**Hand-over after the customer visit: screwdriver for fastening robots**

The customer builds robot cells that screw electronics housings together. They need a fixed-mount electric servo screwdriver spindle with its own drive unit. Every screw's torque and angle must be on record, which their present tools can't do.

**Volume and cost:** 1,500 sets a year. A set may cost us 900 euros to make.

**Work**
- 48 V, within 10 %, and 100 W.
- 1.45 N m rated, 2.9 N m peak, 1,000 rpm top speed.
- One screw every four seconds, driven in one second.
- The robot presses with up to 80 N. The tip also carries 50 g: a screw and a pick-up sleeve.
- Final torque within 5 %, angle within 5 degrees.

**Spindle**
- At most 60 x 60 mm in section, 140 mm above the bracket without the cable's plug, and 80 mm from bracket face to bit tip. At most 1 kg.
- Screws lie up to 25 mm down in wells. The pick-up sleeve comes off for those.
- Their bracket has a 25 mm bore and four M3 screws on a 41 mm circle.
- Point PH1, on a 4 mm round shank to suit their bit racks. Bits are changed by hand, without tools.
- Their pick-up sleeves have an M10 x 1.5 thread.
- One unpluggable cable, at the rear.
- The bit must stay earthed, because open circuit boards lie below it.

**Drive unit**
- Goes in the cabinet, on M4 holes 27 x 113 mm apart. Room: 130 x 85 x 40 mm with its power plug in.
- RS485 to the cell's controller, 24 V signals for OK and fault, and an enable input that stops the tool without relying on software.

**Surroundings:** dry halls, 10 to 40 °C. IP40 at the robot, IP20 in the cabinet.

**Our means:** we are a mid-sized tool builder with machining, grinding, sheet-metal work and assembly. Regular suppliers do castings, forgings, mouldings, extrusions, stampings, printed parts, gears, springs, heat treatment, coatings and circuit boards.

The designer's answer:

## What the screw asks of the motor

Three demands matter: 2.9 N m about the bit, 80 N along it, and 1,000 rpm. A 40 mm servo frame suits the 60 mm limit. A frameless set of that size, wound for 6,000 rpm at 48 V, gives 0.32 N m at 4.4 A.

That almost fixes the ratio. At 92 % efficiency, torque needs at least 1.45 / (0.32 × 0.92) = 4.9. Speed allows at most 0.9 × 6,000 / 1,000 = 5.4 when the supply is 10 % low. I take 5 to 1. A winding for 5,000 rpm would need only 3.7 A, but would then leave 0.9 × 5,000 / 5 = 900 rpm. The peak then needs 2.9 / (5 × 0.92) = 0.63 N m, at 8.8 A. The motor could give 0.95 N m, so the drive limits the current.

## Everything on one axis

| Choice | Option | At the brief's limits | Result |
|---|---|---|---|
| Drive line | Motor alone, no gear | 4.5 times the torque needs a 113 mm stack; about 185 mm above the bracket | too long |
| | Motor beside the spindle | 40 mm motor + 24 mm bearing housing = 64 mm, uncovered | too wide |
| | Motor, planetary stage and spindle in line | 52 mm wide, 124.5 mm high | chosen |
| Torque reading | Transducer in the shaft | one more costly bought part, and more length | loses on cost |
| | Motor current | no added part; gear friction adds scatter | chosen |
| Body | Die-cast tube | 1 degree of draft over 100 mm takes 1.7 mm from a 2.2 mm wall | loses |
| | Milled from solid | most of the block becomes chips | loses on cost |
| | Extrusion, cut and tapped | ribs and screw ports come with the section | chosen |
| Bit drive | D-shaped blind socket | hard to cut and grind at the bottom of a 4 mm hole | loses |
| | Round socket with a flatted cross pin | drilling, and a flat ground in the open | chosen |

The sleeve encloses, and carries the rear cap. Two M3 x 40 screws tie motor and gear housing to the front cap, which bolts to the bracket.

## Five to one in 27.5 mm

The sun has 12 teeth, three planets have 18 and the fixed ring has 48, at module 0.5: 1 + 48 / 12 = 5. Twelve teeth would be undercut, so sun and ring are shifted by 0.3, which puts the planets 7.65 mm off centre. Each planet pin carries 2.9 / (3 × 0.00765) = 126 N at peak. The planets run on needle cages.

Two dowels on a 30 mm circle hold the ring. It takes four fifths of the output torque, so each dowel carries 2.32 / 0.030 = 77 N.

## Keeping 80 N out of the gears

The carrier drives the shaft through a 3 mm tongue in a 3.1 mm slot, with 0.5 mm of end gap. A rigid joint would pass the robot's push into the gear stage. At peak the tongue's flanks see 3 × 2,900 / (2 × 4.8² × 2) = 94 MPa.

The push runs from the socket's floor through the shaft into two 6800 bearings, 20 mm apart. From there it passes a support washer and a circlip into the nose. Three M2.5 screws hold the nose to the cap, at 27 N each. The nose is also the 25 mm pilot.

## A bit that comes out by hand

The bit is 52 mm long: 19 mm sit in the socket and 33 mm show. Its flat tail lies on the drive pin's flat. The pressure at the flat's edge is 3 × 1,450 / (1.73² × 3.2) = 454 MPa rated and twice that at peak, so both are hardened tool steel. The bit's weakest round section is the 2.9 mm groove: 16 × 2,900 / (π × 2.9³) = 606 MPa in shear at peak.

A 3.5 mm ball locks the bit in that groove. Pushing the lock sleeve back 3.6 mm frees it, against 3.4 to 5.1 N. The pin sits so far behind the ball that a wrongly turned bit keeps the sleeve open, and the operator sees it. The shaft's end carries the M10 x 1.5 thread, so the 50 g don't hang on the lock.

## Earth and angle

Greased bearings are no reliable earth. A sprung carbon brush therefore runs on the bare spacer between the nose bearings.

The encoder sits on the motor, where one turn gives 9,600 counts, or 48,000 per spindle turn. Tightening turns one way, so play is taken up before the angle counts. The bit's own twist remains: 1,450 × 48 / (79,000 × 24.4) = 0.036 rad, or 2 degrees in the plain shank, and more in the groove and the flutes.

## Materials and processes at 1,500 a year

| Pieces | Material | Process | What it asks of the shape |
|---|---|---|---|
| Sleeve, drive base | 6063-T6 | extruded, cut, machined, anodised | constant section; open screw ports |
| Front and rear caps | 6061-T6 | milled, anodised | masked seats where current passes |
| Gear housing, shields, motor frame, encoder hub and bracket | 6061-T6 | turned; drilled or milled where needed | mating seats cut in one chucking |
| Nose, inner spacer | stainless 303 | turned; nose also drilled and tapped | – |
| Outer spacer | 11SMnPb30 | turned, drilled, blackened | window for the brush |
| Spindle shaft, carrier | 42CrMo4 | turned, milled, hardened, ground; shaft nickel-plated | wheel run-outs on the shaft |
| Rotor shaft | 42CrMo4 | turned, ground | seats ground in one holding |
| Sun, planets | 16MnCr5 | hobbed, case-hardened, ground | hob run-out |
| Ring gear | 42CrMo4 | broached, hardened | teeth right through |
| Lock sleeve | stainless 420 | turned, hardened, ground | two round guide bores |
| Bit, drive pin | tool steel O1 | turned, milled, hardened, ground | flats open to the wheel |
| Brush holder | brass C360 | turned, slotted | left bare |
| Lock and contact springs | spring steel; stainless 304 | coiled | – |
| Thrust and support washers | spring steel; stainless 304 | laser-cut | flat |
| Encoder cover | PBT-GF30 | moulded | draft, one pull |
| Drive cover | 5052-H32 | laser-cut, bent, anodised | 1 mm inside radii |
| Three boards | FR4 | etched, reflowed | – |
| Thermal pad | silicone | die-cut | squeezed from 2 to 1.6 mm |

Motor set, code disc, sensor, bearings, needle cages, planet pins, dowels, retaining rings, lock ball, brush, screws and connectors are bought.

## One cable, and the box at its other end

The rear connector has 19 contacts rated 5 A. Each phase uses two, so 10 A stand against the 8.8 A peak. Phase and earth leads end in one latched plug behind the rear cap, and the encoder's ribbon in one without a latch. Slack lets the cap be held 30 mm clear while they are plugged. The motor's leads lie in open throats, so their plugs can be fitted beforehand.

In the drive, six transistors press the pad against the aluminium base. Braking energy goes to a resistor from 55.8 V, above the highest supply of 52.8 V. Opening the enable input shuts the gate drivers and also removes their 12 V, both without the controller. The model's drive board has only the transistors, headers, lamps and switches so far; the other parts, such as the resistor, gate drivers and current sensing, must still be added.

## Building and opening it

1. Build shaft and bearings, fit them into the nose, then add brush and bit lock.
2. Screw the nose into the front cap. Set the gear stage on two dowels and turn the shaft until the tongue drops in.
3. Lower the finished motor, its sun between the planets, and screw it down. Two corners of its rear shield are cut away for these screws.
4. Add the sleeve, plug in the rear cap and close it.
5. In the drive, screw the board to its standoffs, slide the cover on and screw it from behind.

The encoder is reached by taking off rear cap and sleeve, with the spindle off its bracket, because the sleeve's front screws enter from the mounting face. The brush needs the nose out of its cap, after the motor and the gear stage. That stays open: its spring follows 2.8 mm of wear, and the life this gives must be worked out. If it is shorter than the spindle's, the holder must be made reachable from outside.

## Check against the brief

| Target | Verdict |
|---|---|
| 1.45 / 2.9 N m, 1,000 rpm, 100 W | speed not shown under load: 0.9 × 6,000 / 5 = 1,080 rpm when the supply is 10 % low, less a voltage drop to be worked out from the winding's resistance. 100 W needs only 659 rpm at 1.45 N m. The drive's current limit of 8.8 A is above the ratings of the motor header, 8 A, and the motor plug, 8.5 A. For one second in four, it heats them no more than a steady 8.8 × √(1/4) = 4.4 A. Torque to be tested: 0.32 × 5 × 0.92 = 1.47 N m is only 1 % over the target; peak by current limit |
| PH1 point at peak torque | not met: PH1 screws are set to 1.45 N m at most; only shank and holder are laid out for 2.9, and fatigue in the bit's groove at 606 MPa has yet to be worked out. Before release the customer must say whether any screw needs more than 1.45: it would take a PH2 recess and a PH2 point on the same shank, to be tested at 2.9 N m |
| 80 N push, 50 g at the tip | met: one 6800 bearing alone bears a quarter of its 585 N static rating, 146 N, along its axis; 27 N on each M2.5 nose screw is 8 MPa, against 640 for class 8.8; the M10 thread carries the 50 g |
| 60 x 60 mm in section; 140 mm above, 80 mm below | met: 52 x 50, 124.5 and 68 mm |
| 25 mm wells | met: 33 mm of bit shows |
| 1 kg spindle | estimated at 0.85 kg; to be weighed |
| Bracket, shank, pick-up thread, bit change, single cable | met: 25 mm nose, four M3 on 41 mm; 4 mm socket; M10 x 1.5; sleeve pushed by hand with 5.1 N; one rear connector |
| Drive's room and holes | met: 118 x 75 x 32 mm with its power plug; open slots take M4 screws 27 x 113 mm apart |
| RS485, 24 V signals, enable | not shown: the headers are placed, but their circuits must be added to the drive board and tested |
| Every screw's torque and angle on record | not shown: current and encoder give both, but the software that sends and stores them must be written |
| 48 V within 10 % | provided for; to be tested |
| Torque 5 %, angle 5 degrees | to be tested; gear friction and bit twist are the risks; if friction scatters the torque too far, the shaft needs a transducer |
| One second in four at 40 °C | to be tested; encoder board estimated at up to 68 °C on a light bracket, warmer on one that takes no heat; the customer must say which theirs is |
| Earthed bit | path provided; resistance to be tested |
| IP40, IP20 | 0.3 mm gap round the lock sleeve; spindle to be tested. Drive met: no opening admits a 12.5 mm probe |
| 900 euros | not costed; current sensing and the extruded body serve it |

One purchase risk remains. The connector has 15 mm from its mouth to the board, and some sockets of this size are longer. Its supplier must be settled before release. The model has the PH1 point only, and no PH2 bit.

design.py (build123d, millimetres) builds the pieces and their assembly, and ends with product, the parts list, where each made piece names the folder of its shop programs. Its other words: bodies: what moves as one, the first standing still; joins: how the copies of a body hold; joints: a tree, each at 0 in the pose drawn; after: joints that move first; holds_by: the pair that keeps a setting, or hand, or load; stops: copies that meet at the end of a range; couples: gears, screws, belts and cables; springs: their two ends; cables: drawn only; order: each copy with the way it comes from, and how far; show: about six seconds of the product at work; stands: false if it is held, hung or bolted down; mounted: what a wall, door or bench holds; comes_out: pulls right out; planet: wheels on a carrier; part_of: the larger machine; yearly: how many are made in a year; spec: the ratings, loads, sizes and flows of such a product; drives: what moves each axis; tools: tool points with their payload. Part 1 of 3:

FILE: design.py
"""Fixed-mount servo screwdriver spindle (48 V, 100 W, 5:1 planetary stage) with its servo drive."""
import math

from build123d import *


# ---------------------------------------------------------------- fits and threads
EDGE = 0.3  # broken edges
LEAD_IN = 0.5  # at the mouths of seats and the ends of spigots
PILOT_PLAY = 0.02  # off a spigot that centres
RUN_PLAY = 0.05  # off a shaft that slides, or is bonded
PRESS = 0.02  # onto a shaft that is pressed in, or off the reamed hole of an m6 pin
SEAT_PRESS = 0.015  # N7 seat of a bearing that locates
JOURNAL_PRESS = 0.005  # k5 journal of a bearing
PITCH = {2: 0.4, 2.5: 0.45, 3: 0.5}  # metric coarse
CLEAR = {2: 2.4, 2.5: 2.9, 3: 3.4}  # ISO 273 medium
DRILL_POINT = 118

# ---------------------------------------------------------------- spindle: body
BODY = 50  # square, at its corners
CROWN = 1  # of the two ribbed sides
CORNER_R = 1.5
FRONT_CAP = 11
SLEEVE_L = 100
REAR_CAP = 5.5
DOME_D, DOME_FALL = 40, 0.7  # the rear cap falls away from this circle to its corners
GROOVES, GROOVE_PITCH, GROOVE_R, GROOVE_DEPTH = 9, 4.8, 1.2, 0.6
SLEEVE_IN = 45.6
PORT_SQUARE = 43  # the cap screws
PORT_BOSS_R, PORT_SLIT, PORT_TAP = 3.2, 1, 7.5
CAP_SCREW, CAP_SCREW_L, CAP_SCREW_GRIP, CAP_SCREW_BORE = 2.5, 8, 2, 5
PLUG_H, PLUG_AF, PLUG_DIAGONAL, PLUG_R = 1.5, 45, 53, 2  # each cap's spigot in the sleeve
MOUNT_PCD, MOUNT_SCREW, MOUNT_TAP, MOUNT_DRILL = 41, 3, 6, 7.5  # four M3 for the machine's bracket
RECESS_D, RECESS_DEPTH = 38, 3.5  # centres the gear housing
CAP_DOWEL_D, CAP_DOWEL_L, CAP_DOWEL_IN = 3, 12, 6  # two dowels clock the gear housing, and guide it 3 before its tongue meets the shaft
REAR_POCKET_D, REAR_PANEL = 30, 3
SOCKET_D, SOCKET_H = 15, 8  # M15 x 1 panel socket
SOCKET_HEX, SOCKET_FLANGE = 17, 2.5  # its hexagon collar
SOCKET_FLATS, SOCKET_BACK, SOCKET_BORE, INSERT_D, SOCKET_TAIL = 13.5, 6.5, 12, 10, 3  # push-pull size 2B
SOCKET_NUT, SOCKET_PLAY, SOCKET_HOLE_R = 2, 0.05, 1.6  # its panel hole of 15.1 x 13.6 clocks it within 1 degree
CONTACT_D, OUTER_CONTACT_PCD, INNER_CONTACT_PCD = 0.7, 6.7, 3.5  # insert 2B.319: twelve, six and one contacts
TAIL_D, TAIL_PLAY = 0.6, 0.2  # the board can turn 1.7 degrees on the tails until they are soldered
CAP_BOARD_W, CAP_BOARD_Y, CAP_BOARD_R, CAP_BOARD_HOLE = 41, (-13, 20.3), 6, 2.5  # the connector board
CAP_BOARD_SCREW, CAP_BOARD_SCREW_L, CAP_BOARD_SCREW_X, CAP_BOARD_TAP, CAP_BOARD_DRILL = 2, 5, 17.5, 4.2, 5
MOTOR_SOCKET, MOTOR_SOCKET_AT, MOTOR_PITCH, MOTOR_PLUG = (9.9, 15.6, 4.4), (-5.5, 11.5), 3, (7.6, 12.8, 3.9)  # Micro-Fit 3.0, four in a row
PEG_D, PEG_HOLE, PEG_BACK, PEG_SPAN, PEG_L, PEG_ROOM_D, PEG_ROOM = 2.3, 2.4, 4.6, 13.3, 2.6, 4, 2  # its two solder clips
RIBBON_SOCKET, RIBBON_SOCKET_Y, RIBBON_WIRES, RIBBON_PITCH = (14, 4.3, 2.9), -9.5, 12, 1  # JST SH

# ---------------------------------------------------------------- spindle: nose, shaft and bit lock
NOSE_D, NOSE_OUT, NOSE_CHAMFER = 25, 19, 1
SEAM_AT, SEAM_W, SEAM_DEPTH = 6, 0.4, 0.15  # the fine line round the nose
NOSE_MOUTH, NOSE_LIP = 16.6, 7.5
NOSE_FLANGE_D, NOSE_FLANGE, NOSE_BOSS_D, NOSE_TOP = 35, 3, 24, 17.2
NOSE_PCD, NOSE_START, NOSE_TAP, NOSE_DRILL = 30, 60, 5.8, 7  # three M2.5, the first so many degrees from the brush
B6800, B688 = (10, 19, 5), (8, 16, 5)  # bore, outside, width; shielded, clearance C3
SPACER_D, SPACER_L, OUTER_SPACER_BORE = 12.4, 15, 16.5
CLIP_GROOVE_D, CLIP_GROOVE_W, CLIP_T = 20, 1.1, 1  # DIN 472 19 x 1
SUPPORT_D, SUPPORT_HOLE, SUPPORT_T = 18.7, 15, 1  # keeps the circlip's lugs off the inner ring and the wire ring
RING_WIRE, RING_GROOVE_D, RING_GROOVE_R = 0.8, 9.2, 0.5  # DIN 7993 A10
SHAFT_OUT = 35  # tip of the shaft below the mounting face
SHAFT_D, SHAFT_L = 10, 53.5
TIP_D, TIP_L, TIP_PITCH, TIP_DEPTH, TIP_ROOT = 9.9, 4.8, 1.5, 0.85, 0.3  # M10 x 1.5, for a pick-up sleeve
TIP_RELIEF_D, TIP_RELIEF_W = 8, 1.6
COLLAR_T, COLLAR_LEAD, STOP_D, ABUT_D, ABUT_T = 4.1, 0.15, 11, 12, 0.5  # the lock sleeve's skirt rides on the collar and its floor meets the stop
UNDERCUT_W, UNDERCUT_DEPTH = 1, 0.2  # run-out for the grinding wheel
SLOT_W, SLOT_DEPTH, TONGUE_W, TONGUE_D, TONGUE_GAP, TONGUE_R = 3.1, 3.5, 3, 9.6, 0.5, 0.5  # sliding coupling; its lead-ins take up 14 degrees
LOCK_D, LOCK_OUT = 16, 29
LOCK_L, LOCK_TRAVEL = 13.6, 3.6  # bore and skirt guide it over 11
LOCK_RECESS_D, LOCK_RECESS, LOCK_RAMP, LOCK_RING_IN, LOCK_FLOOR, LOCK_ROOM_D = 11.6, 1.4, 0.8, 1.6, 5.1, 13.6
LOCK_SPRING_D, LOCK_SPRING_WIRE, LOCK_SPRING_COILS, LOCK_SPRING_FREE = 13, 0.65, 2, 15
BALL_D, BALL_HOLE, BALL_AT, BALL_R, BALL_TRAVEL, BALL_HOLE_END = 3.5, 3.6, 10.4, 3.23, 0.7, 1.1  # above the tip; from the axis
# The pin lies so far behind the ball that a bit which stops on it, wrongly turned, holds the ball out and the sleeve open.
DRIVE_PIN_D, DRIVE_PIN_L, DRIVE_PIN_AT, DRIVE_PIN_Y = 3.5, 8, 16.8, 1.7
DRIVE_FLAT_Y, FLAT_PLAY, BIT_PLAY = 1, 0.02, 0.03
BIT_D, BIT_L, BIT_IN = 4, 52, 19  # 4 mm round shank with a half-moon tail
BIT_POINT, BIT_END_D, BIT_CONE = 0.2, 1.27, 26.5  # Phillips point ISO 8764-1 PH1, for the recess ISO 4757 H1
FLUTE_CORE, WING_T, FLUTE_ROOT, FLUTE_RISE = 0.97, 0.5, 138, 7  # the same: core and wings at the cone's small end, and the flutes' angles
FLUTE_WORK, FLUTE_L = 3, 7  # the flutes keep that form so far, and then run out
BIT_FLAT_L, BIT_FLAT_R, BIT_CHAMFER = 4.3, 0.5, 0.6
BIT_GROOVE_D, BIT_GROOVE_R, BIT_FLOAT = 2.9, 1.8, 0.3  # its flank meets the ball at 43 degrees
BIT_PILOT_D, BIT_PILOT_L = 3.8, 0.5  # the socket's floor, left by the drill
BRUSH_D, BRUSH_L, BRUSH_Z, BRUSH_ANGLE = 2.5, 5, 4.7, -45  # static discharge: a carbon brush runs on the inner spacer
HOLDER_D, HOLDER_PITCH, HOLDER_L, HOLDER_RELIEF_D, HOLDER_RELIEF_W, HOLDER_BORE, HOLDER_FLOOR = 5, 0.5, 4.9, 4.2, 0.8, 2.6, 3.4  # M5 x 0.5
HOLDER_HEAD_D, HOLDER_HEAD, HOLDER_SLOT, HOLDER_SLOT_DEPTH, HOLDER_SEAT, HOLDER_SEAT_D, HOLDER_WINDOW = 6, 4.9, 1, 0.7, 12, 6.4, 5.5
HOLDER_WAY_W, HOLDER_WAY_END, HOLDER_WAY_R, HOLDER_WAY_Z = 7, 18.3, 2.5, 1.4  # the holder's way down into the front cap
BRUSH_SPRING_D, BRUSH_SPRING_WIRE, BRUSH_SPRING_COILS, BRUSH_SPRING_FREE = 2.4, 0.2, 8, 7

# ---------------------------------------------------------------- spindle: planetary stage
FRAME, FRAME_CORNER_D, FRAME_PCD, FRAME_SCREW = 40, 53, 46, 3  # 40 mm servo frame
MODULE, PRESSURE_ANGLE, BACKLASH, SHIFT = 0.5, 20, 0.04, 0.3
SUN_TEETH, PLANET_TEETH, RING_TEETH, PLANETS, ORBIT = 12, 18, 48, 3, 7.65
RATIO = 1 + RING_TEETH / SUN_TEETH
HOUSING_L, HOUSING_SPIGOT, HOUSING_POCKET_D, HOUSING_POCKET, HOUSING_LIP_D, HOUSING_ROOM_D = 27.5, 3.2, 35.4, 5, 17, 23
MOTOR_DOWEL_R, MOTOR_DOWEL_ANGLE, MOTOR_DOWEL_IN = 21, 57, 5.5  # a dowel clocks the motor on the gear housing
RING_D, RING_W, RING_TIP_D, RING_PLAY = 35, 9, 23.4, 0.2  # the play lets the motor seat on its flange
DOWEL_D, DOWEL_L, DOWEL_IN, DOWEL_PCD = 2.5, 10, 4, 30
CARRIER_D, CARRIER_T, PLANET_PIN_D, PLANET_PIN_L = 22, 4, 3, 11.8  # the pins are needle rollers, 0 to 0.002 under size
PLANET_W, PLANET_BORE, PLANET_LIFT = 8, 5.008, 0.1  # bore 5 G6, which leaves the needles 0.004 to 0.018 of play
CAGE_W, CAGE_RIM, NEEDLES, NEEDLE_D = 7, 0.8, 9, 1  # needle cage K 3 x 5 x 7
SUN_W, SUN_SHANK_D, SUN_SHANK_L = 8.5, 4.5, 16
SUN_RELIEF_D, SUN_RELIEF_L = 4.7, 8  # the shank grips beyond the bearing, so that it doesn't swell the journal
WASHER_D, WASHER_HOLE, WASHER_T = 34.6, 9, 0.5
MOTOR_SCREW_L, MOTOR_TAP, MOTOR_DRILL, TIE_SCREW_L = 40, 8, 9.5, 50  # 6.5 and 5.5 of thread in aluminium; tightened to 1.1 N m

# ---------------------------------------------------------------- spindle: motor and encoder
PILOT_H, FRONT_FLANGE, REAR_FLANGE, SPIGOT_H, SHIELD_LIP = 2, 6, 3.5, 1.5, 1.1
REAR_EARS = 7  # the rear shield's rim bears the tie screws and centres the encoder
FRONT_LIP_D, REAR_LIP_D, REAR_BOSS_D, REAR_BOSS_H = 12.5, 14, 20, 4.5
FRAME_L, FRAME_STEP_D, FRAME_STEP = 37.5, 35, 5.5
KEY_D, KEY_L, KEY_R, KEY_ANGLE, KEY_NOTCH_W, KEY_NOTCH = 2.5, 8, 19.3, 30, 2.7, 2.5  # a dowel clocks the frame and stops it from turning
STATOR_TAB_R, STATOR_NOTCH = 19.8, 4.3  # a tab of its terminal board clocks the stator in the frame
STATOR_D, STACK, STATOR_BORE, AIR_GAP, SLOTS, POLES = 37, 25, 24, 0.4, 12, 14
WINDING_D, WINDING_BORE, WINDING_H, HALL_BOARD = 33, 26, 3, 1.2
ROTOR_BORE, ROTOR_OVER, ROTOR_COLLAR_D, ROTOR_COLLAR, ROTOR_ABUT_D = 12, 1, 14, 1.5, 10
WAVE_D, WAVE_BORE, WAVE_T, WAVE_H = 15.6, 12.8, 0.2, 0.9  # pressed to this from 1.9 free; a 688 has the outside of a 625
HUB_BORE, HUB_D, HUB_L, HUB_FLANGE, HUB_LIFT = 6, 9, 3, 0.8, 0.7  # puts the disc 1 below the sensor
DISC_D, DISC_HOLE, DISC_T, TRACK_R = 19, 8, 0.3, 8
CENTRE_D = 2  # centre hole of the rotor shaft
ENCODER_D, ENCODER_FLAT, ENCODER_SCREW, ENCODER_SCREW_X, ENCODER_SCREW_L = 36, 12.5, 2, 14.5, 16
BRACKET_BORE, BRACKET_H = 22, 6
BOARD_T = 1.6
HOOD_H, HOOD_WALL, HOOD_BOSS_D, HOOD_DRAFT, HOOD_R = 5.5, 1.2, 5, 1, 0.5
LEAD_Y, PHASE_X, HALL_X, PHASE_PCD, LEAD_POST = 15.2, -3, 3.5, 1.6, 0.6  # where the motor's leads rise
HALL_WIRES, HALL_PITCH = 5, 0.65  # side by side in their liner
LINER_D, LINER_BORE, LINER_L, LINER_SQUEEZE, LINER_BELOW = 4.5, 3.5, 7, 0.1, 0.5  # sleeving that lines their two holes
THROAT_W = 3  # the holes are open to the edge, so that the leads are laid in with their plugs on
SENSOR = (3.4, 4, 1)
LEAD_SOCKET, LEAD_SOCKET_Y, HALL_SOCKET, HALL_SOCKET_Y = (14, 3, 4.3), -1.5, (7, 4.3, 2.9), 6.5  # JST SH

# ---------------------------------------------------------------- stations along the axis, from the mounting face
MOUNT_Z = SHAFT_OUT + BIT_L - BIT_IN  # the mounting face above the bit's point
SLEEVE_Z = FRONT_CAP
REAR_Z = SLEEVE_Z + SLEEVE_L
TOP_Z = REAR_Z + REAR_CAP
HOUSING_Z = FRONT_CAP + PLUG_H
FLANGE_Z = HOUSING_Z - RECESS_DEPTH
FRONT_BEARING_Z = NOSE_LIP - NOSE_OUT
REAR_BEARING_Z = FRONT_BEARING_Z + B6800[2] + SPACER_L
SUPPORT_Z = REAR_BEARING_Z + B6800[2]
CLIP_Z = SUPPORT_Z + SUPPORT_T
COLLAR_Z = FRONT_BEARING_Z - ABUT_T - COLLAR_T
LOCK_RING_Z = LOCK_RING_IN - LOCK_OUT
TOP_RING_Z = SUPPORT_Z + RING_WIRE / 2
BIT_Z = BIT_IN - SHAFT_OUT - BIT_L
SPACER_Z = FRONT_BEARING_Z + B6800[2]
CARRIER_Z = SHAFT_L - SHAFT_OUT + TONGUE_GAP
CARRIER_BEARING_Z = CARRIER_Z + LEAD_IN
DISC_Z = CARRIER_BEARING_Z + B6800[2] + ABUT_T
MOTOR_Z = HOUSING_Z + HOUSING_L
PILOT_Z = MOTOR_Z - PILOT_H
RING_Z = PILOT_Z - RING_PLAY - WASHER_T - RING_W
FRAME_Z = MOTOR_Z + FRONT_FLANGE
STACK_Z = FRAME_Z + FRAME_STEP
SHIELD_Z = FRAME_Z + FRAME_L
ROTOR_FRONT_Z = PILOT_Z + SHIELD_LIP + WAVE_H
ROTOR_REAR_Z = SHIELD_Z - REAR_BOSS_H + LEAD_IN
BRACKET_Z = SHIELD_Z + REAR_FLANGE
EARS_Z = SHIELD_Z + REAR_EARS
HUB_Z = BRACKET_Z + HUB_LIFT
ENCODER_Z = BRACKET_Z + BRACKET_H
HOOD_Z = ENCODER_Z + BOARD_T
CAP_BOARD_Z = REAR_Z - PLUG_H - BOARD_T
LOCK_SPRING_L = COLLAR_Z + LOCK_OUT - LOCK_FLOOR
BRUSH_BACK = SPACER_D / 2 + BRUSH_L
BRUSH_SPRING_L = HOLDER_SEAT + HOLDER_FLOOR - BRUSH_BACK
JOURNAL_6800, JOURNAL_688 = B6800[0] + JOURNAL_PRESS, B688[0] + JOURNAL_PRESS

# ---------------------------------------------------------------- drive: x across, y along, z out from its back
DRIVE_AT = (32, 36, 6)
DRIVE_W, DRIVE_L, DRIVE_H = 70, 118, 32
BASE_T, WALL_T, STEP_X, STEP_T, BASE_R = 4, 2, 62.3, 3, 0.4
FIX_W, FIX_IN, FIX_X, FIX_Z = 4.5, 4, (12.5, 39.5), 20.5  # open slots in the base and in the side wall, for M4 cap screws 113 apart
FLANGE_HOLES = [(54, 3), (65.5, 3), (54, DRIVE_L - 3)]  # M3: rail clip and earth
NOTCH_W, NOTCH_DEPTH, NOTCH_Y = 2.2, 1.1, (DRIVE_L / 2 - 17, DRIVE_L / 2 + 17)
COVER_END, COVER_X, COVER_T, COVER_GAP = 6.5, 69, 1, 0.3
COVER_R = 1  # the edges are bends
TAB_W, TAB_L = 1.6, 1.4
FOOT_W = 12
FOOT_NUTS = [(x, y) for x in (8, 57) for y in (COVER_END + 7, DRIVE_L - COVER_END - 7)]
CLINCH_HOLE, SINK_D, COVER_SCREW_L = 4.2, 6.8, 8
STANDOFF_L, BOARD_SCREW_L, BOARD_HOLE = 10, 6, 3.2
STANDOFFS = [(7.5, 22), (7.5, 95.5), (51, 22), (54, 61), (56.5, 93.5)]
BOARD_X, BOARD_Y, BOARD_R = (3, 67.5), (8, 110), 1
BOARD_TOP = STANDOFF_L + BOARD_T
FET_X, FET_Y, FET_H = (11.5, 31), (33, 45, 57), 4.4  # high and low side; phases U, V, W
PAD_X, PAD_Y, PAD_T, PAD_R = (5, 37), (27, 63), 2, 2
TERMINAL_PITCH, TERMINAL_EAR, TERMINAL_DEEP, TERMINAL_H, TERMINAL_NUT = 3.5, 6.9, 9.2, 7.3, 4.3  # flanged 3.5 mm headers
POWER_Y, MOTOR_Y, FEEDBACK_Y, CONTROL_Y, LAMP_Y = 25.8, 46.8, 68.5, 85.4, 99
POWER_PLUG_OUT, POWER_PLUG_W, POWER_PLUG_H, POWER_EAR_H = 6, 7, 10, 5.6
LAMP_D, LAMP_Z, LAMP_OUT = 3, (3.4, 8.4), 1.5
SWITCH_X, RS232_X, RS485_X = 15.9, 25.6, (36.7, 49.6)
SWITCH_POLES, SWITCH_SIZE = 3, (10.8, 9.2, 9)
WAFERS = {  # poles, pitch, wide, deep, high, how far it stands out of the cover
    "control": (11, 1.5, 19.8, 10, 11, 2.3),
    "feedback": (11, 1, 13, 9.5, 10.5, 2),
    "rs485": (4, 2.5, 12.4, 11.5, 6.1, 0),  # JST XH
    "rs232": (3, 2, 7.9, 7.6, 4.8, 0),  # JST PH
}
WINDOW_PLAY = 0.4
LEG_L = 3.2  # solder legs below the parts
TOP_PORT_Y = DRIVE_L - COVER_END - COVER_T - COVER_GAP
PORTS = {  # where the mouth of each part lies on the drive board, and the way it looks
    "power": (COVER_X, POWER_Y, 0),
    "motor": (COVER_X, MOTOR_Y, 0),
    "feedback": (COVER_X + WAFERS["feedback"][5], FEEDBACK_Y, 0),
    "control": (COVER_X + WAFERS["control"][5], CONTROL_Y, 0),
    "lamps": (COVER_X - COVER_T - COVER_GAP, LAMP_Y, 0),
    "rs485 1": (RS485_X[1], TOP_PORT_Y, 90),
    "rs485 2": (RS485_X[0], TOP_PORT_Y, 90),
    "rs232": (RS232_X, TOP_PORT_Y, 90),
    "switches": (SWITCH_X, TOP_PORT_Y, 90),
}

UP = (Align.CENTER, Align.CENTER, Align.MIN)
DOWN = (Align.CENTER, Align.CENTER, Align.MAX)
BEHIND = (Align.MAX, Align.CENTER, Align.MIN)
AHEAD = (Align.MIN, Align.CENTER, Align.MIN)
OVER = (180, 0, 0)


# ================================================================ helpers
def around(d, count, start=0):
    """Points on a pitch circle."""
    return [(d / 2 * math.cos(a), d / 2 * math.sin(a)) for a in (math.radians(start + 360 * k / count) for k in range(count))]


def point_of(d):
    """Length of a drill's point."""
    return d / 2 / math.tan(math.radians(DRILL_POINT / 2))


def chamfered(profile):
    """A turned outline of (diameter, z) or (diameter, z, chamfer), as plain (diameter, z)."""
    out = []
    for before, (d, z, *size), after in zip(profile[-1:] + profile[:-1], profile, profile[1:] + profile[:1]):
        for other in (before, after) if size else ():
            share = size[0] / math.hypot((other[0] - d) / 2, other[1] - z)
            out.append((d + (other[0] - d) * share, z + (other[1] - z) * share))
        out += [] if size else [(d, z)]
    return out


def half_section(profile):
    """The sketch of a turned piece, to revolve about z."""
    return Face(Wire.make_polygon([(d / 2, 0, z) for d, z in chamfered(profile)]))


def drilled(d, depth):
    """A blind hole from z = 0 down, with the drill's point."""
    return Solid.revolve(half_section([(0, 0), (d, 0), (d, -depth), (0, -depth - point_of(d))]), 360, Axis.Z)


def tapped(d, thread, depth):
    """A blind tapped hole from z = 0 down."""
    core = d - PITCH[d]
    return Solid.revolve(half_section([(0, 0), (d, 0), (d, -thread), (core, -thread), (core, -depth), (0, -depth - point_of(core))]), 360, Axis.Z)


def body_outline():
    """Flat front and back, crowned sides."""
    h = BODY / 2
    with BuildSketch() as outline:
        with BuildLine():
            Line((-h, -h), (h, -h))
            ThreePointArc((h, -h), (h + CROWN, 0), (h, h))
            Line((h, h), (-h, h))
            ThreePointArc((-h, h), (-h - CROWN, 0), (-h, -h))
        make_face()
        fillet(outline.vertices(), CORNER_R)
    return outline.sketch


def plug_outline():
    """The spigot of a cap: it clears the sleeve's screw ports."""
    with BuildSketch() as outline:
        Rectangle(PLUG_AF, PLUG_AF)
        Rectangle(PLUG_DIAGONAL, PLUG_DIAGONAL, rotation=45, mode=Mode.INTERSECT)
        fillet(outline.vertices(), PLUG_R)
    return outline.sketch


def encoder_outline(inset=0):
    """Round, with a flat that the motor's leads pass."""
    with BuildSketch() as outline:
        Circle(ENCODER_D / 2 - inset)
        with Locations((0, ENCODER_FLAT - inset)):
            Rectangle(ENCODER_D, ENCODER_D, align=(Align.CENTER, Align.MIN), mode=Mode.SUBTRACT)
    return outline.sketch


def tip_d(teeth, shift):
    return MODULE * (teeth + 2 + 2 * shift)


def root_d(teeth, shift):
    return MODULE * (teeth - 2.5 + 2 * shift)


def gear_outline(teeth, shift, tip, root, backlash):
    """Involute teeth, the first on +x."""
    angle, pitch_r = math.radians(PRESSURE_ANGLE), MODULE * teeth / 2
    base_r = pitch_r * math.cos(angle)
    involute = lambda r: math.tan(a := math.acos(min(base_r / r, 1))) - a
    half = lambda r: (MODULE * (math.pi / 2 + 2 * shift * math.tan(angle)) - backlash) / 2 / pitch_r + involute(pitch_r) - involute(r)
    foot, top, edges = max(base_r, root / 2), tip / 2, []
    for k in range(teeth):
        at = lambda r, a: Vector(r * math.cos(a + 2 * math.pi * k / teeth), r * math.sin(a + 2 * math.pi * k / teeth))
        for side in (-1, 1):
            edges.append(Edge.make_three_point_arc(*(at(r, side * half(r)) for r in (foot, (foot + top) / 2, top))))
            if foot > root / 2:
                edges.append(Edge.make_line(at(root / 2, side * half(foot)), at(foot, side * half(foot))))
        edges.append(Edge.make_three_point_arc(at(top, -half(top)), at(top, 0), at(top, half(top))))
        edges.append(Edge.make_three_point_arc(at(root / 2, half(foot)), at(root / 2, math.pi / teeth), at(root / 2, 2 * math.pi / teeth - half(foot))))
    return Face(Wire.combine(edges)[0])


CAP_SCREWS = [(x * PORT_SQUARE / 2, y * PORT_SQUARE / 2) for x, y in ((1, 1), (-1, 1), (-1, -1), (1, -1))]
MOUNT_HOLES = around(MOUNT_PCD, 4)
NOSE_HOLES = around(NOSE_PCD, 3, NOSE_START)
NOSE_SCREWS = around(NOSE_PCD, 3, NOSE_START + BRUSH_ANGLE)
MOTOR_SCREWS = around(FRAME_PCD, 2, 135)
TIE_SCREWS = around(FRAME_PCD, 2, 45)
CAP_DOWELS = TIE_SCREWS
MOTOR_DOWEL = around(2 * MOTOR_DOWEL_R, 1, MOTOR_DOWEL_ANGLE)[0]
DOWELS = around(DOWEL_PCD, 2)
KEY_AT = around(2 * KEY_R, 1, KEY_ANGLE)[0]
PLANET_PINS = around(2 * ORBIT, PLANETS)
ENCODER_SCREWS = around(2 * ENCODER_SCREW_X, 2)
CAP_BOARD_SCREWS = around(2 * CAP_BOARD_SCREW_X, 2)
OUTER_CONTACTS = around(OUTER_CONTACT_PCD, 12, -15)
POWER_CONTACTS = OUTER_CONTACTS[7::-1]  # two each for U, V, W and earth
SIGNAL_CONTACTS = [*OUTER_CONTACTS[8:], *around(INNER_CONTACT_PCD, 6), (0, 0)]
PEGS = [(MOTOR_SOCKET_AT[0] - PEG_BACK, MOTOR_SOCKET_AT[1] + side * PEG_SPAN / 2) for side in (-1, 1)]
MOTOR_POLES = [(k - 1.5) * MOTOR_PITCH for k in range(4)]
LEAD_HOLES = [(PHASE_X, LEAD_Y), (HALL_X, LEAD_Y)]
PHASE_LEADS = [(PHASE_X + x, LEAD_Y + y) for x, y in around(PHASE_PCD, 3, 210)]
HALL_ROW = [k - (HALL_WIRES - 1) / 2 for k in range(HALL_WIRES)]


# ================================================================ spindle: body
def sleeve_section():
    crown_r = ((BODY / 2) ** 2 + CROWN**2) / (2 * CROWN)
    groove_r = crown_r + GROOVE_R - GROOVE_DEPTH
    rows = [(k - (GROOVES - 1) / 2) * GROOVE_PITCH for k in range(GROOVES)]
    with BuildSketch() as room:
        Rectangle(SLEEVE_IN, SLEEVE_IN)
        with Locations(*CAP_SCREWS):
            Circle(PORT_BOSS_R, mode=Mode.SUBTRACT)
        fillet(room.vertices(), 1)
        with Locations(*CAP_SCREWS):  # open screw ports at the tap's core size
            Circle((CAP_SCREW - PITCH[CAP_SCREW]) / 2)
        for turn in (45, -45):
            Rectangle(PORT_SQUARE * math.sqrt(2), PORT_SLIT, rotation=turn)
    with BuildSketch() as section:
        add(body_outline())
        with Locations(*[(side * (BODY / 2 + CROWN - crown_r + math.sqrt(groove_r**2 - y**2)), y) for side in (-1, 1) for y in rows]):
            Circle(GROOVE_R, mode=Mode.SUBTRACT)
        add(room.sketch, mode=Mode.SUBTRACT)
    return section.sketch


def make_sleeve():
    with BuildPart() as sleeve:
        extrude(sleeve_section(), amount=SLEEVE_L)
        with Locations((0, 0, 0), (0, 0, SLEEVE_L - PORT_TAP)), Locations(*CAP_SCREWS):
            Cylinder(CAP_SCREW / 2, PORT_TAP, align=UP, mode=Mode.SUBTRACT)
    return sleeve.part


def holder_way():
    """The keyway beside the nose's seat that takes the brush holder's head."""
    with BuildSketch() as way:
        RectangleRounded(HOLDER_WAY_END, HOLDER_WAY_W, HOLDER_WAY_R, rotation=BRUSH_ANGLE, align=(Align.MIN, Align.CENTER))
    return way.sketch


def make_front_cap():
    with BuildPart() as cap:
        extrude(body_outline(), amount=FRONT_CAP)
        extrude(plug_outline(), amount=HOUSING_Z)
        Cylinder(NOSE_D / 2, HOUSING_Z, align=UP, mode=Mode.SUBTRACT)
        with Locations((0, 0, FLANGE_Z)):
            Cylinder(RECESS_D / 2, RECESS_DEPTH, align=UP, mode=Mode.SUBTRACT)
        chamfer(cap.faces().sort_by(Axis.Z)[-1].edges() + cap.edges().filter_by(GeomType.CIRCLE).filter_by(lambda e: abs(e.radius - NOSE_D / 2) < 0.01).group_by(Axis.Z)[-1], EDGE)
        with Locations(*CAP_SCREWS):
            Cylinder(CLEAR[CAP_SCREW] / 2, FRONT_CAP, align=UP, mode=Mode.SUBTRACT)
            Cylinder(CAP_SCREW_BORE / 2, FRONT_CAP - CAP_SCREW_GRIP, align=UP, mode=Mode.SUBTRACT)
        with Locations(*[Location((x, y, 0), OVER) for x, y in MOUNT_HOLES]):
            add(tapped(MOUNT_SCREW, MOUNT_TAP, MOUNT_DRILL), mode=Mode.SUBTRACT)
        with Locations(*[(x, y, FLANGE_Z) for x, y in NOSE_SCREWS]):
            add(tapped(CAP_SCREW, NOSE_TAP, NOSE_DRILL), mode=Mode.SUBTRACT)
        with Locations(*[(x, y, HOUSING_Z) for x, y in MOTOR_SCREWS]):
            add(tapped(FRAME_SCREW, MOTOR_TAP, MOTOR_DRILL), mode=Mode.SUBTRACT)
        with Locations(*[(x, y, HOUSING_Z) for x, y in CAP_DOWELS]):
            add(drilled(CAP_DOWEL_D - PRESS, CAP_DOWEL_IN + 1), mode=Mode.SUBTRACT)
        with BuildSketch(Plane.XY.offset(HOLDER_WAY_Z)):
            add(holder_way())
        extrude(amount=HOUSING_Z, mode=Mode.SUBTRACT)
    return cap.part


def socket_hole():
    """M15 panel hole with two flats that clock the socket."""
    with BuildSketch() as hole:
        Circle(SOCKET_D / 2 + SOCKET_PLAY)
        Rectangle(2 * SOCKET_D, SOCKET_FLATS + 2 * SOCKET_PLAY, mode=Mode.INTERSECT)
        fillet([v for v in hole.vertices() if abs(v.Y) > SOCKET_FLATS / 2], SOCKET_HOLE_R)
    return hole.sketch


def dome_z(r):
    """Height of the rear cap's top at a radius."""
    return REAR_CAP - DOME_FALL * max(r - DOME_D / 2, 0) / (BODY / math.sqrt(2) - DOME_D / 2)


def make_rear_cap():
    with BuildPart() as cap:
        extrude(body_outline(), amount=REAR_CAP)
        revolve(half_section([(0, 0), (2 * BODY, 0), (2 * BODY, dome_z(BODY)), (DOME_D, REAR_CAP), (0, REAR_CAP)]), Axis.Z, mode=Mode.INTERSECT)
        extrude(plug_outline(), amount=PLUG_H, dir=(0, 0, -1))
        chamfer(cap.faces().sort_by(Axis.Z)[0].edges(), EDGE)
        with Locations((0, 0, REAR_CAP - REAR_PANEL)):
            Cylinder(REAR_POCKET_D / 2, REAR_CAP + PLUG_H, align=DOWN, mode=Mode.SUBTRACT)
        extrude(socket_hole(), amount=REAR_CAP, mode=Mode.SUBTRACT)
        with Locations(*CAP_SCREWS):
            Cylinder(CLEAR[CAP_SCREW] / 2, REAR_CAP, align=UP, mode=Mode.SUBTRACT)
            with Locations((0, 0, CAP_SCREW_GRIP)):
                Cylinder(CAP_SCREW_BORE / 2, REAR_CAP, align=UP, mode=Mode.SUBTRACT)
        with Locations(*[Location((x, y, -PLUG_H), OVER) for x, y in CAP_BOARD_SCREWS]):
            add(tapped(CAP_BOARD_SCREW, CAP_BOARD_TAP, CAP_BOARD_DRILL), mode=Mode.SUBTRACT)
        with Locations(Location((*PEGS[1], -PLUG_H), OVER)):  # room for the clip that lies outside the pocket
            add(drilled(PEG_ROOM_D, PEG_ROOM), mode=Mode.SUBTRACT)
    return cap.part


def make_connector_board():
    with BuildPart() as board:
        with BuildSketch():
            with Locations((0, sum(CAP_BOARD_Y) / 2)):
                RectangleRounded(CAP_BOARD_W, CAP_BOARD_Y[1] - CAP_BOARD_Y[0], CAP_BOARD_R)
            for places, d in ((POWER_CONTACTS + SIGNAL_CONTACTS, TAIL_D + TAIL_PLAY), (PEGS, PEG_HOLE), (CAP_BOARD_SCREWS, CAP_BOARD_HOLE)):
                with Locations(*places):
                    Circle(d / 2, mode=Mode.SUBTRACT)
        extrude(amount=BOARD_T)
    return board.part


# ================================================================ spindle: nose, shaft and bit lock
def nose_profile():
    flange, top, clip, d = NOSE_OUT + FLANGE_Z, NOSE_OUT + NOSE_TOP, NOSE_OUT + CLIP_Z, NOSE_D - PILOT_PLAY
    return [(NOSE_MOUTH, 0, EDGE), (d, 0, NOSE_CHAMFER), (d, flange), (NOSE_FLANGE_D, flange, EDGE), (NOSE_FLANGE_D, flange + NOSE_FLANGE, EDGE),
            (NOSE_BOSS_D, flange + NOSE_FLANGE), (NOSE_BOSS_D, top, EDGE), (B6800[1], top, EDGE), (B6800[1], clip + CLIP_GROOVE_W),
            (CLIP_GROOVE_D, clip + CLIP_GROOVE_W), (CLIP_GROOVE_D, clip), (B6800[1], clip), (B6800[1], NOSE_LIP), (NOSE_MOUTH, NOSE_LIP)]


def make_nose():
    brush = NOSE_OUT + BRUSH_Z
    with BuildPart() as nose:
        revolve(half_section(nose_profile()), Axis.Z)
        with Locations((0, 0, SEAM_AT)):
            add(plain_ring(NOSE_FLANGE_D, NOSE_D - 2 * SEAM_DEPTH, SEAM_W), mode=Mode.SUBTRACT)
        with Locations(*[(x, y, NOSE_OUT + FLANGE_Z) for x, y in NOSE_HOLES]):
            Cylinder(CLEAR[CAP_SCREW] / 2, NOSE_FLANGE, align=UP, mode=Mode.SUBTRACT)
        with Locations(Location((HOLDER_SEAT, 0, brush), (0, 90, 0))):  # thread and spot face for the brush holder
            Cylinder(HOLDER_D / 2, HOLDER_SEAT, align=DOWN, mode=Mode.SUBTRACT)
            Cylinder(HOLDER_SEAT_D / 2, HOLDER_HEAD, align=UP, mode=Mode.SUBTRACT)
    return nose.part


SHAFT_RINGS = (SHAFT_OUT + LOCK_RING_Z, SHAFT_OUT + TOP_RING_Z)
THREAD_END = TIP_L + TIP_RELIEF_W / 2
LOCK_STOP = SHAFT_OUT - LOCK_OUT + LOCK_FLOOR + LOCK_TRAVEL
SLIDE_D, COLLAR_D, NECK_D = SHAFT_D - RUN_PLAY, LOCK_ROOM_D - RUN_PLAY, SHAFT_D - 2 * UNDERCUT_DEPTH


def shaft_profile():
    collar, seat, relief = SHAFT_OUT + COLLAR_Z, SHAFT_OUT + FRONT_BEARING_Z, TIP_L + TIP_RELIEF_W
    return [(BIT_D, 0, EDGE), (TIP_D, 0, TIP_DEPTH), (TIP_D, TIP_L), (TIP_RELIEF_D, TIP_L), (TIP_RELIEF_D, relief), (SLIDE_D, relief),
            (SLIDE_D, LOCK_STOP - UNDERCUT_W), (NECK_D, LOCK_STOP - UNDERCUT_W), (NECK_D, LOCK_STOP), (STOP_D, LOCK_STOP), (STOP_D, collar), (COLLAR_D, collar, COLLAR_LEAD),
            (COLLAR_D, collar + COLLAR_T), (ABUT_D, collar + COLLAR_T), (ABUT_D, seat), (NECK_D, seat), (NECK_D, seat + UNDERCUT_W), (JOURNAL_6800, seat + UNDERCUT_W),
            (JOURNAL_6800, SHAFT_L, LEAD_IN), (0, SHAFT_L), (0, BIT_IN), (BIT_PILOT_D, BIT_IN), (BIT_PILOT_D, BIT_IN - BIT_PILOT_L), (BIT_D, BIT_IN - BIT_PILOT_L)]


def thread_turn():
    """One turn of the tip's thread groove, from z = 0 up."""
    root, crest = TIP_D / 2 - TIP_DEPTH, TIP_D / 2 + 0.1
    flank = (crest - root) * math.tan(math.radians(30))
    groove = Face(Wire.make_polygon([(root, 0, -TIP_ROOT / 2), (crest, 0, -TIP_ROOT / 2 - flank), (crest, 0, TIP_ROOT / 2 + flank), (root, 0, TIP_ROOT / 2)]))
    return Solid.sweep(groove, Edge.make_helix(TIP_PITCH, TIP_PITCH, root), is_frenet=True)


def make_spindle_shaft():
    with BuildPart() as shaft:
        revolve(half_section(shaft_profile()), Axis.Z)
        with Locations(*[(0, 0, z) for z in SHAFT_RINGS]):
            Torus(RING_GROOVE_D / 2 + RING_GROOVE_R, RING_GROOVE_R, mode=Mode.SUBTRACT)
        for turn in range(1, 6):
            with Locations((0, 0, THREAD_END - turn * TIP_PITCH)):
                add(thread_turn(), mode=Mode.SUBTRACT)
        with BuildSketch(Plane.YZ):  # the coupling's slot and its lead-in
            with Locations((0, SHAFT_L)):
                RectangleRounded(SLOT_W, 2 * SLOT_DEPTH, TONGUE_R)
                RegularPolygon(SLOT_W / 2 + LEAD_IN, 4)
        extrude(amount=SHAFT_D, both=True, mode=Mode.SUBTRACT)
        with Locations(Location((SHAFT_D / 2, 0, BALL_AT), (0, 90, 0))):  # the drill's point is left, and keeps the ball from falling in
            add(drilled(BALL_HOLE, SHAFT_D / 2 - BALL_HOLE_END - point_of(BALL_HOLE)), mode=Mode.SUBTRACT)
        with Locations((0, DRIVE_PIN_Y, DRIVE_PIN_AT)):
            Cylinder(DRIVE_PIN_D / 2, 2 * SHAFT_D, rotation=(0, 90, 0), mode=Mode.SUBTRACT)
    return shaft.part


DRIVE_PIN_FLAT = DRIVE_FLAT_Y - DRIVE_PIN_Y


def drive_pin_profile():
    d = DRIVE_PIN_D + PRESS
    return [(0, 0), (d, 0, EDGE), (d, DRIVE_PIN_L, EDGE), (0, DRIVE_PIN_L)]


def make_drive_pin():
    """A cross pin with a flat, which makes the socket's far end a D."""
    with BuildPart() as pin:
        revolve(half_section(drive_pin_profile()), Axis.Z)
        with Locations((0, DRIVE_PIN_FLAT, 0)):
            Box(2 * DRIVE_PIN_D, DRIVE_PIN_D, DRIVE_PIN_L, align=(Align.CENTER, Align.MAX, Align.MIN), mode=Mode.SUBTRACT)
    return pin.part


def inner_spacer_profile():
    bore = SHAFT_D + 2 * RUN_PLAY
    return [(bore, 0, 0.2), (SPACER_D, 0, 0.2), (SPACER_D, SPACER_L, 0.2), (bore, SPACER_L, 0.2)]


def make_inner_spacer():
    with BuildPart() as spacer:
        revolve(half_section(inner_spacer_profile()), Axis.Z)
    return spacer.part


def outer_spacer_profile():
    d = B6800[1] - 2 * RUN_PLAY
    return [(OUTER_SPACER_BORE, 0, 0.2), (d, 0, 0.2), (d, SPACER_L, 0.2), (OUTER_SPACER_BORE, SPACER_L, 0.2)]


def make_outer_spacer():
    with BuildPart() as spacer:
        revolve(half_section(outer_spacer_profile()), Axis.Z)
        with Locations(Location((0, 0, BRUSH_Z - SPACER_Z), (0, 90, 0))):  # the brush holder passes, and keys it
            Cylinder(HOLDER_WINDOW / 2, B6800[1], align=UP, mode=Mode.SUBTRACT)
    return spacer.part


def plain_ring(d, hole, thick):
    with BuildPart() as ring:
        with BuildSketch():
            Circle(d / 2)
            Circle(hole / 2, mode=Mode.SUBTRACT)
        extrude(amount=thick)
    return ring.part


def make_support_washer():
    return plain_ring(SUPPORT_D, SUPPORT_HOLE, SUPPORT_T)


def lock_sleeve_profile():
    return [(LOCK_RECESS_D, 0), (LOCK_D, 0, EDGE), (LOCK_D, LOCK_L, EDGE), (LOCK_ROOM_D, LOCK_L, 0.1), (LOCK_ROOM_D, LOCK_FLOOR), (SHAFT_D, LOCK_FLOOR, 0.2),
            (SHAFT_D, LOCK_RECESS + LOCK_RAMP), (LOCK_RECESS_D, LOCK_RECESS)]


def make_lock_sleeve():
    with BuildPart() as sleeve:
        revolve(half_section(lock_sleeve_profile()), Axis.Z)
    return sleeve.part


def coil_spring(outer, wire, length):
    with BuildPart() as spring:
        Cylinder(outer / 2, length, align=UP)
        Cylinder(outer / 2 - wire, length, align=UP, mode=Mode.SUBTRACT)
    return spring.part


def make_lock_spring():
    return coil_spring(LOCK_SPRING_D, LOCK_SPRING_WIRE, LOCK_SPRING_L)


def make_contact_spring():
    return coil_spring(BRUSH_SPRING_D, BRUSH_SPRING_WIRE, BRUSH_SPRING_L)


def brush_holder_profile():
    return [(HOLDER_BORE, -HOLDER_L), (HOLDER_D, -HOLDER_L, 0.4), (HOLDER_D, -HOLDER_RELIEF_W), (HOLDER_RELIEF_D, -HOLDER_RELIEF_W), (HOLDER_RELIEF_D, 0), (HOLDER_HEAD_D, 0),
            (HOLDER_HEAD_D, HOLDER_HEAD, EDGE), (0, HOLDER_HEAD), (0, HOLDER_FLOOR), (HOLDER_BORE, HOLDER_FLOOR)]


def make_brush_holder():
    """A hollow screw, about the face that bears on the nose."""
    with BuildPart() as holder:
        revolve(half_section(brush_holder_profile()), Axis.Z)
        with Locations((0, 0, HOLDER_HEAD)):
            Box(2 * HOLDER_HEAD_D, HOLDER_SLOT, HOLDER_SLOT_DEPTH, align=DOWN, mode=Mode.SUBTRACT)
    return holder.part


BIT_GROOVE_AT = BIT_L - BIT_IN + BALL_AT
BIT_SHANK_D, BIT_FLAT_Y = BIT_D - BIT_PLAY, DRIVE_FLAT_Y - FLAT_PLAY
ROOT_SLOPE = math.tan(math.radians(90 - FLUTE_ROOT / 2))
CREASE = (FLUTE_CORE / 2 - WING_T / math.sqrt(2)) / (1 - ROOT_SLOPE)  # half the width of a flute's blunt root


def bit_profile(d=BIT_SHANK_D):
    cone = (d - BIT_END_D) / 2 / math.tan(math.radians(BIT_CONE))
    return [(0, 0), (BIT_END_D, BIT_POINT), (d, BIT_POINT + cone), (d, BIT_L, BIT_CHAMFER + (d - BIT_SHANK_D) / 2), (0, BIT_L)]


def flute_roots():
    """The root of a flute as (radius, z): at the point, where the standard form ends, and where it has run out."""
    rise = math.tan(math.radians(FLUTE_RISE))
    return [*((FLUTE_CORE / 2 + rise * (z - BIT_POINT), z) for z in (0, FLUTE_WORK)), (BIT_D / 2, FLUTE_L)]


def make_bit():
    crease, wall = CREASE * ROOT_SLOPE, BIT_D / 2
    with BuildPart() as flute:  # a blunt root between two square walls
        for r, z in flute_roots():
            with BuildSketch(Plane.XY.offset(z)):
                Polygon((r, 0), (r + crease, -CREASE), (r + crease + wall, -CREASE - wall), (r + crease + wall, CREASE + wall), (r + crease, CREASE), align=None)
        loft(ruled=True)
    with BuildPart() as bit:
        revolve(half_section(bit_profile()), Axis.Z)
        with BuildSketch(Plane.XZ):  # groove for the lock ball
            with Locations((BIT_GROOVE_D / 2 + BIT_GROOVE_R, BIT_GROOVE_AT)):
                SlotCenterToCenter(BIT_FLOAT, 2 * BIT_GROOVE_R, rotation=90)
        revolve(axis=Axis.Z, mode=Mode.SUBTRACT)
        with BuildSketch(Plane.YZ):  # the driving flat and its lead-in
            with Locations((BIT_FLAT_Y, BIT_L)):
                RectangleRounded(BIT_D, 2 * BIT_FLAT_L, BIT_FLAT_R, align=(Align.MIN, Align.CENTER))
                RegularPolygon(LEAD_IN, 4)
        extrude(amount=BIT_D, both=True, mode=Mode.SUBTRACT)
        with PolarLocations(0, 4):
            add(flute.part, mode=Mode.SUBTRACT)
    return bit.part


# ================================================================ spindle: planetary stage
def gear_housing_profile():
    seat, ring, spigot, bore = CARRIER_BEARING_Z - HOUSING_Z, RING_Z - HOUSING_Z, RECESS_D - PILOT_PLAY, B6800[1] - SEAT_PRESS
    return [(HOUSING_POCKET_D, -HOUSING_SPIGOT), (spigot, -HOUSING_SPIGOT, EDGE), (spigot, 0), (FRAME_CORNER_D, 0), (FRAME_CORNER_D, HOUSING_L), (RING_D, HOUSING_L, LEAD_IN),
            (RING_D, ring), (HOUSING_ROOM_D, ring), (HOUSING_ROOM_D, seat + B6800[2]), (bore, seat + B6800[2], EDGE), (bore, seat), (HOUSING_LIP_D, seat),
            (HOUSING_LIP_D, HOUSING_POCKET), (HOUSING_POCKET_D, HOUSING_POCKET)]


def make_gear_housing():
    with BuildPart() as housing:
        revolve(half_section(gear_housing_profile()), Axis.Z)
        Box(FRAME, FRAME, 4 * HOUSING_L, mode=Mode.INTERSECT)
        with Locations(*MOTOR_SCREWS):
            Cylinder(CLEAR[FRAME_SCREW] / 2, HOUSING_L, align=UP, mode=Mode.SUBTRACT)
        with Locations(*[(x, y, RING_Z - HOUSING_Z) for x, y in DOWELS]):
            add(drilled(DOWEL_D - PRESS, DOWEL_IN + 1), mode=Mode.SUBTRACT)
        with Locations((*MOTOR_DOWEL, HOUSING_L)):
            add(drilled(DOWEL_D - PRESS, MOTOR_DOWEL_IN + 1), mode=Mode.SUBTRACT)
        with Locations(*[Location((x, y, 0), OVER) for x, y in CAP_DOWELS]):
            add(drilled(CAP_DOWEL_D + 2 * RUN_PLAY, CAP_DOWEL_L - CAP_DOWEL_IN + 1), mode=Mode.SUBTRACT)
    return housing.part


def carrier_profile():
    disc = DISC_Z - CARRIER_Z
    return [(0, -SLOT_DEPTH), (TONGUE_D, -SLOT_DEPTH, LEAD_IN), (TONGUE_D, 0), (JOURNAL_6800, 0, 0.15), (JOURNAL_6800, disc - ABUT_T), (ABUT_D, disc - ABUT_T), (ABUT_D, disc),
            (CARRIER_D, disc, EDGE), (CARRIER_D, disc + CARRIER_T, EDGE), (0, disc + CARRIER_T)]

def make_carrier():
    with BuildPart() as carrier:
        revolve(half_section(carrier_profile()), Axis.Z)
        with BuildSketch(Plane.YZ):  # the flats that leave the tongue
            with Locations(*[(side * (TONGUE_W + TONGUE_D) / 2, -SLOT_DEPTH) for side in (-1, 1)]):
                RectangleRounded(TONGUE_D, 2 * SLOT_DEPTH, TONGUE_R)
            with Locations(*[(side * TONGUE_W / 2, -SLOT_DEPTH) for side in (-1, 1)]):  # and its lead-in
                RegularPolygon(LEAD_IN, 4)
        extrude(amount=TONGUE_D, both=True, mode=Mode.SUBTRACT)
        with Locations(*[(x, y, DISC_Z - CARRIER_Z) for x, y in PLANET_PINS]):
            Cylinder((PLANET_PIN_D - PRESS) / 2, CARRIER_T, align=UP, mode=Mode.SUBTRACT)
    return carrier.part


def planet_profile():
    d = tip_d(PLANET_TEETH, 0)
    return [(PLANET_BORE, 0, 0.2), (d, 0, EDGE), (d, PLANET_W, EDGE), (PLANET_BORE, PLANET_W, 0.2)]


def make_planet():
    with BuildPart() as planet:
        extrude(gear_outline(PLANET_TEETH, 0, tip_d(PLANET_TEETH, 0) + 0.1, root_d(PLANET_TEETH, 0), BACKLASH), amount=PLANET_W, dir=(0, 0, 1))
        revolve(half_section(planet_profile()), Axis.Z, mode=Mode.INTERSECT)
    return planet.part


def sun_profile():
    d, shank = tip_d(SUN_TEETH, SHIFT), SUN_SHANK_D + PRESS
    return [(0, 0), (d, 0, LEAD_IN), (d, SUN_W), (shank, SUN_W), (shank, SUN_W + SUN_SHANK_L, EDGE), (0, SUN_W + SUN_SHANK_L)]


def make_sun():
    with BuildPart() as sun:
        extrude(gear_outline(SUN_TEETH, SHIFT, tip_d(SUN_TEETH, SHIFT) + 0.1, root_d(SUN_TEETH, SHIFT), BACKLASH), amount=SUN_W + SUN_SHANK_L, dir=(0, 0, 1))
        revolve(half_section(sun_profile()), Axis.Z, mode=Mode.INTERSECT)
    return sun.part


def ring_gear_profile():
    return [(RING_TIP_D, 0), (RING_D - PILOT_PLAY, 0, LEAD_IN), (RING_D - PILOT_PLAY, RING_W, EDGE), (RING_TIP_D, RING_W)]


def ring_teeth():
    """The room inside the ring: a tooth points at the first planet."""
    return gear_outline(RING_TEETH, SHIFT, MODULE * (RING_TEETH + 2.5 + 2 * SHIFT), RING_TIP_D, -BACKLASH).rotate(Axis.Z, 180 / RING_TEETH)


def make_ring_gear():
    with BuildPart() as ring:
        revolve(half_section([(0, 0), *ring_gear_profile()[1:3], (0, RING_W)]), Axis.Z)
        extrude(ring_teeth(), amount=RING_W, dir=(0, 0, 1), mode=Mode.SUBTRACT)
        with Locations(*DOWELS):
            Cylinder(DOWEL_D / 2 + RUN_PLAY, RING_W, align=UP, mode=Mode.SUBTRACT)
    return ring.part


def make_thrust_washer():
    return plain_ring(WASHER_D, WASHER_HOLE, WASHER_T)


# ================================================================ spindle: motor and encoder
def front_shield_profile():
    top, pilot, spigot, seat = FRONT_FLANGE + SPIGOT_H, RING_D - PILOT_PLAY, FRAME_STEP_D - PILOT_PLAY, SHIELD_LIP - PILOT_H
    return [(FRONT_LIP_D, -PILOT_H), (pilot, -PILOT_H, EDGE), (pilot, 0), (FRAME_CORNER_D, 0), (FRAME_CORNER_D, FRONT_FLANGE), (spigot, FRONT_FLANGE), (spigot, top, EDGE),
            (B688[1], top, LEAD_IN), (B688[1], seat), (FRONT_LIP_D, seat)]


def make_front_shield():
    with BuildPart() as shield:
        revolve(half_section(front_shield_profile()), Axis.Z)
        Box(FRAME, FRAME, FRAME, mode=Mode.INTERSECT)
        with Locations(*MOTOR_SCREWS):
            Cylinder(CLEAR[FRAME_SCREW] / 2, FRONT_FLANGE, align=UP, mode=Mode.SUBTRACT)
        with Locations(*TIE_SCREWS):
            Cylinder(FRAME_SCREW / 2, FRONT_FLANGE, align=UP, mode=Mode.SUBTRACT)
        with Locations(KEY_AT):
            Cylinder((KEY_D - PRESS) / 2, FRONT_FLANGE, align=UP, mode=Mode.SUBTRACT)
        with Locations(MOTOR_DOWEL):
            Cylinder(DOWEL_D / 2 + RUN_PLAY, FRONT_FLANGE, align=UP, mode=Mode.SUBTRACT)
    return shield.part


def motor_frame_profile():
    return [(FRAME_STEP_D, 0, EDGE), (FRAME, 0, EDGE), (FRAME, FRAME_L, EDGE), (STATOR_D, FRAME_L, EDGE), (STATOR_D, FRAME_STEP), (FRAME_STEP_D, FRAME_STEP)]


def make_motor_frame():
    with BuildPart() as frame:
        revolve(half_section(motor_frame_profile()), Axis.Z)
        for z, depth in ((0, KEY_NOTCH), (FRAME_L - STATOR_NOTCH, STATOR_NOTCH)):  # for the dowel, and for the stator's tab
            with Locations((0, 0, z)):
                Box(FRAME, KEY_NOTCH_W, depth, rotation=(0, 0, KEY_ANGLE), align=AHEAD, mode=Mode.SUBTRACT)
    return frame.part


def rear_shield_profile():
    seat, spigot, bore = ROTOR_REAR_Z + B688[2] - SHIELD_Z, STATOR_D - PILOT_PLAY, B688[1] - SEAT_PRESS
    return [(bore, -REAR_BOSS_H, LEAD_IN), (REAR_BOSS_D, -REAR_BOSS_H, EDGE), (REAR_BOSS_D, -SPIGOT_H), (spigot, -SPIGOT_H, EDGE), (spigot, 0), (FRAME_CORNER_D, 0),
            (FRAME_CORNER_D, REAR_EARS), (ENCODER_D, REAR_EARS, EDGE), (ENCODER_D, REAR_FLANGE), (REAR_LIP_D, REAR_FLANGE), (REAR_LIP_D, seat), (bore, seat)]


def make_rear_shield():
    with BuildPart() as shield:
        revolve(half_section(rear_shield_profile()), Axis.Z)
        Box(FRAME, FRAME, FRAME, mode=Mode.INTERSECT)
        Box(2 * FRAME, FRAME, FRAME, rotation=(0, 0, 45), mode=Mode.INTERSECT)  # two corners give way to the motor's screws
        with Locations(*TIE_SCREWS):
            Cylinder(CLEAR[FRAME_SCREW] / 2, FRAME, mode=Mode.SUBTRACT)
        with Locations(*ENCODER_SCREWS):
            Cylinder(ENCODER_SCREW / 2, FRAME, mode=Mode.SUBTRACT)
        with Locations(*LEAD_HOLES):
            Cylinder((LINER_D - LINER_SQUEEZE) / 2, FRAME, mode=Mode.SUBTRACT)
            Box(THROAT_W, FRAME, FRAME, align=(Align.CENTER, Align.MIN, Align.CENTER), mode=Mode.SUBTRACT)
    return shield.part


ROTOR_L = HUB_Z + HUB_L - PILOT_Z
SUN_BORE_L = SUN_SHANK_L + 1.5


def rotor_shaft_profile():
    front, rear, magnets, hub = ROTOR_FRONT_Z + B688[2] - PILOT_Z, ROTOR_REAR_Z - PILOT_Z, STACK_Z - ROTOR_OVER - PILOT_Z, HUB_Z - PILOT_Z
    seat, end, stub = ROTOR_BORE - RUN_PLAY, magnets + STACK + 2 * ROTOR_OVER, HUB_BORE + PRESS
    return [(SUN_RELIEF_D, 0, EDGE), (JOURNAL_688, 0, EDGE), (JOURNAL_688, front), (ROTOR_ABUT_D, front), (ROTOR_ABUT_D, magnets - ROTOR_COLLAR), (ROTOR_COLLAR_D, magnets - ROTOR_COLLAR),
            (ROTOR_COLLAR_D, magnets), (seat, magnets), (seat, end, LEAD_IN), (ROTOR_ABUT_D, end), (ROTOR_ABUT_D, rear), (JOURNAL_688, rear), (JOURNAL_688, hub, EDGE), (stub, hub),
            (stub, ROTOR_L, EDGE), (CENTRE_D, ROTOR_L), (0, ROTOR_L - CENTRE_D / 2),
            (0, SUN_BORE_L + point_of(SUN_SHANK_D)), (SUN_SHANK_D, SUN_BORE_L), (SUN_SHANK_D, SUN_RELIEF_L + point_of(SUN_RELIEF_D - SUN_SHANK_D)), (SUN_RELIEF_D, SUN_RELIEF_L)]


def make_rotor_shaft():
    with BuildPart() as shaft:
        revolve(half_section(rotor_shaft_profile()), Axis.Z)
    return shaft.part


def encoder_hub_profile():
    pilot = DISC_HOLE - RUN_PLAY
    return [(HUB_BORE, 0, EDGE), (HUB_D, 0), (HUB_D, HUB_L - HUB_FLANGE), (DISC_D, HUB_L - HUB_FLANGE), (DISC_D, HUB_L), (pilot, HUB_L), (pilot, HUB_L + LEAD_IN), (HUB_BORE, HUB_L + LEAD_IN)]


def make_encoder_hub():
    with BuildPart() as hub:
        revolve(half_section(encoder_hub_profile()), Axis.Z)
    return hub.part


def encoder_bracket_profile():
    pilot = ENCODER_D - RUN_PLAY
    return [(BRACKET_BORE, 0, EDGE), (pilot, 0, LEAD_IN), (pilot, BRACKET_H), (BRACKET_BORE, BRACKET_H)]
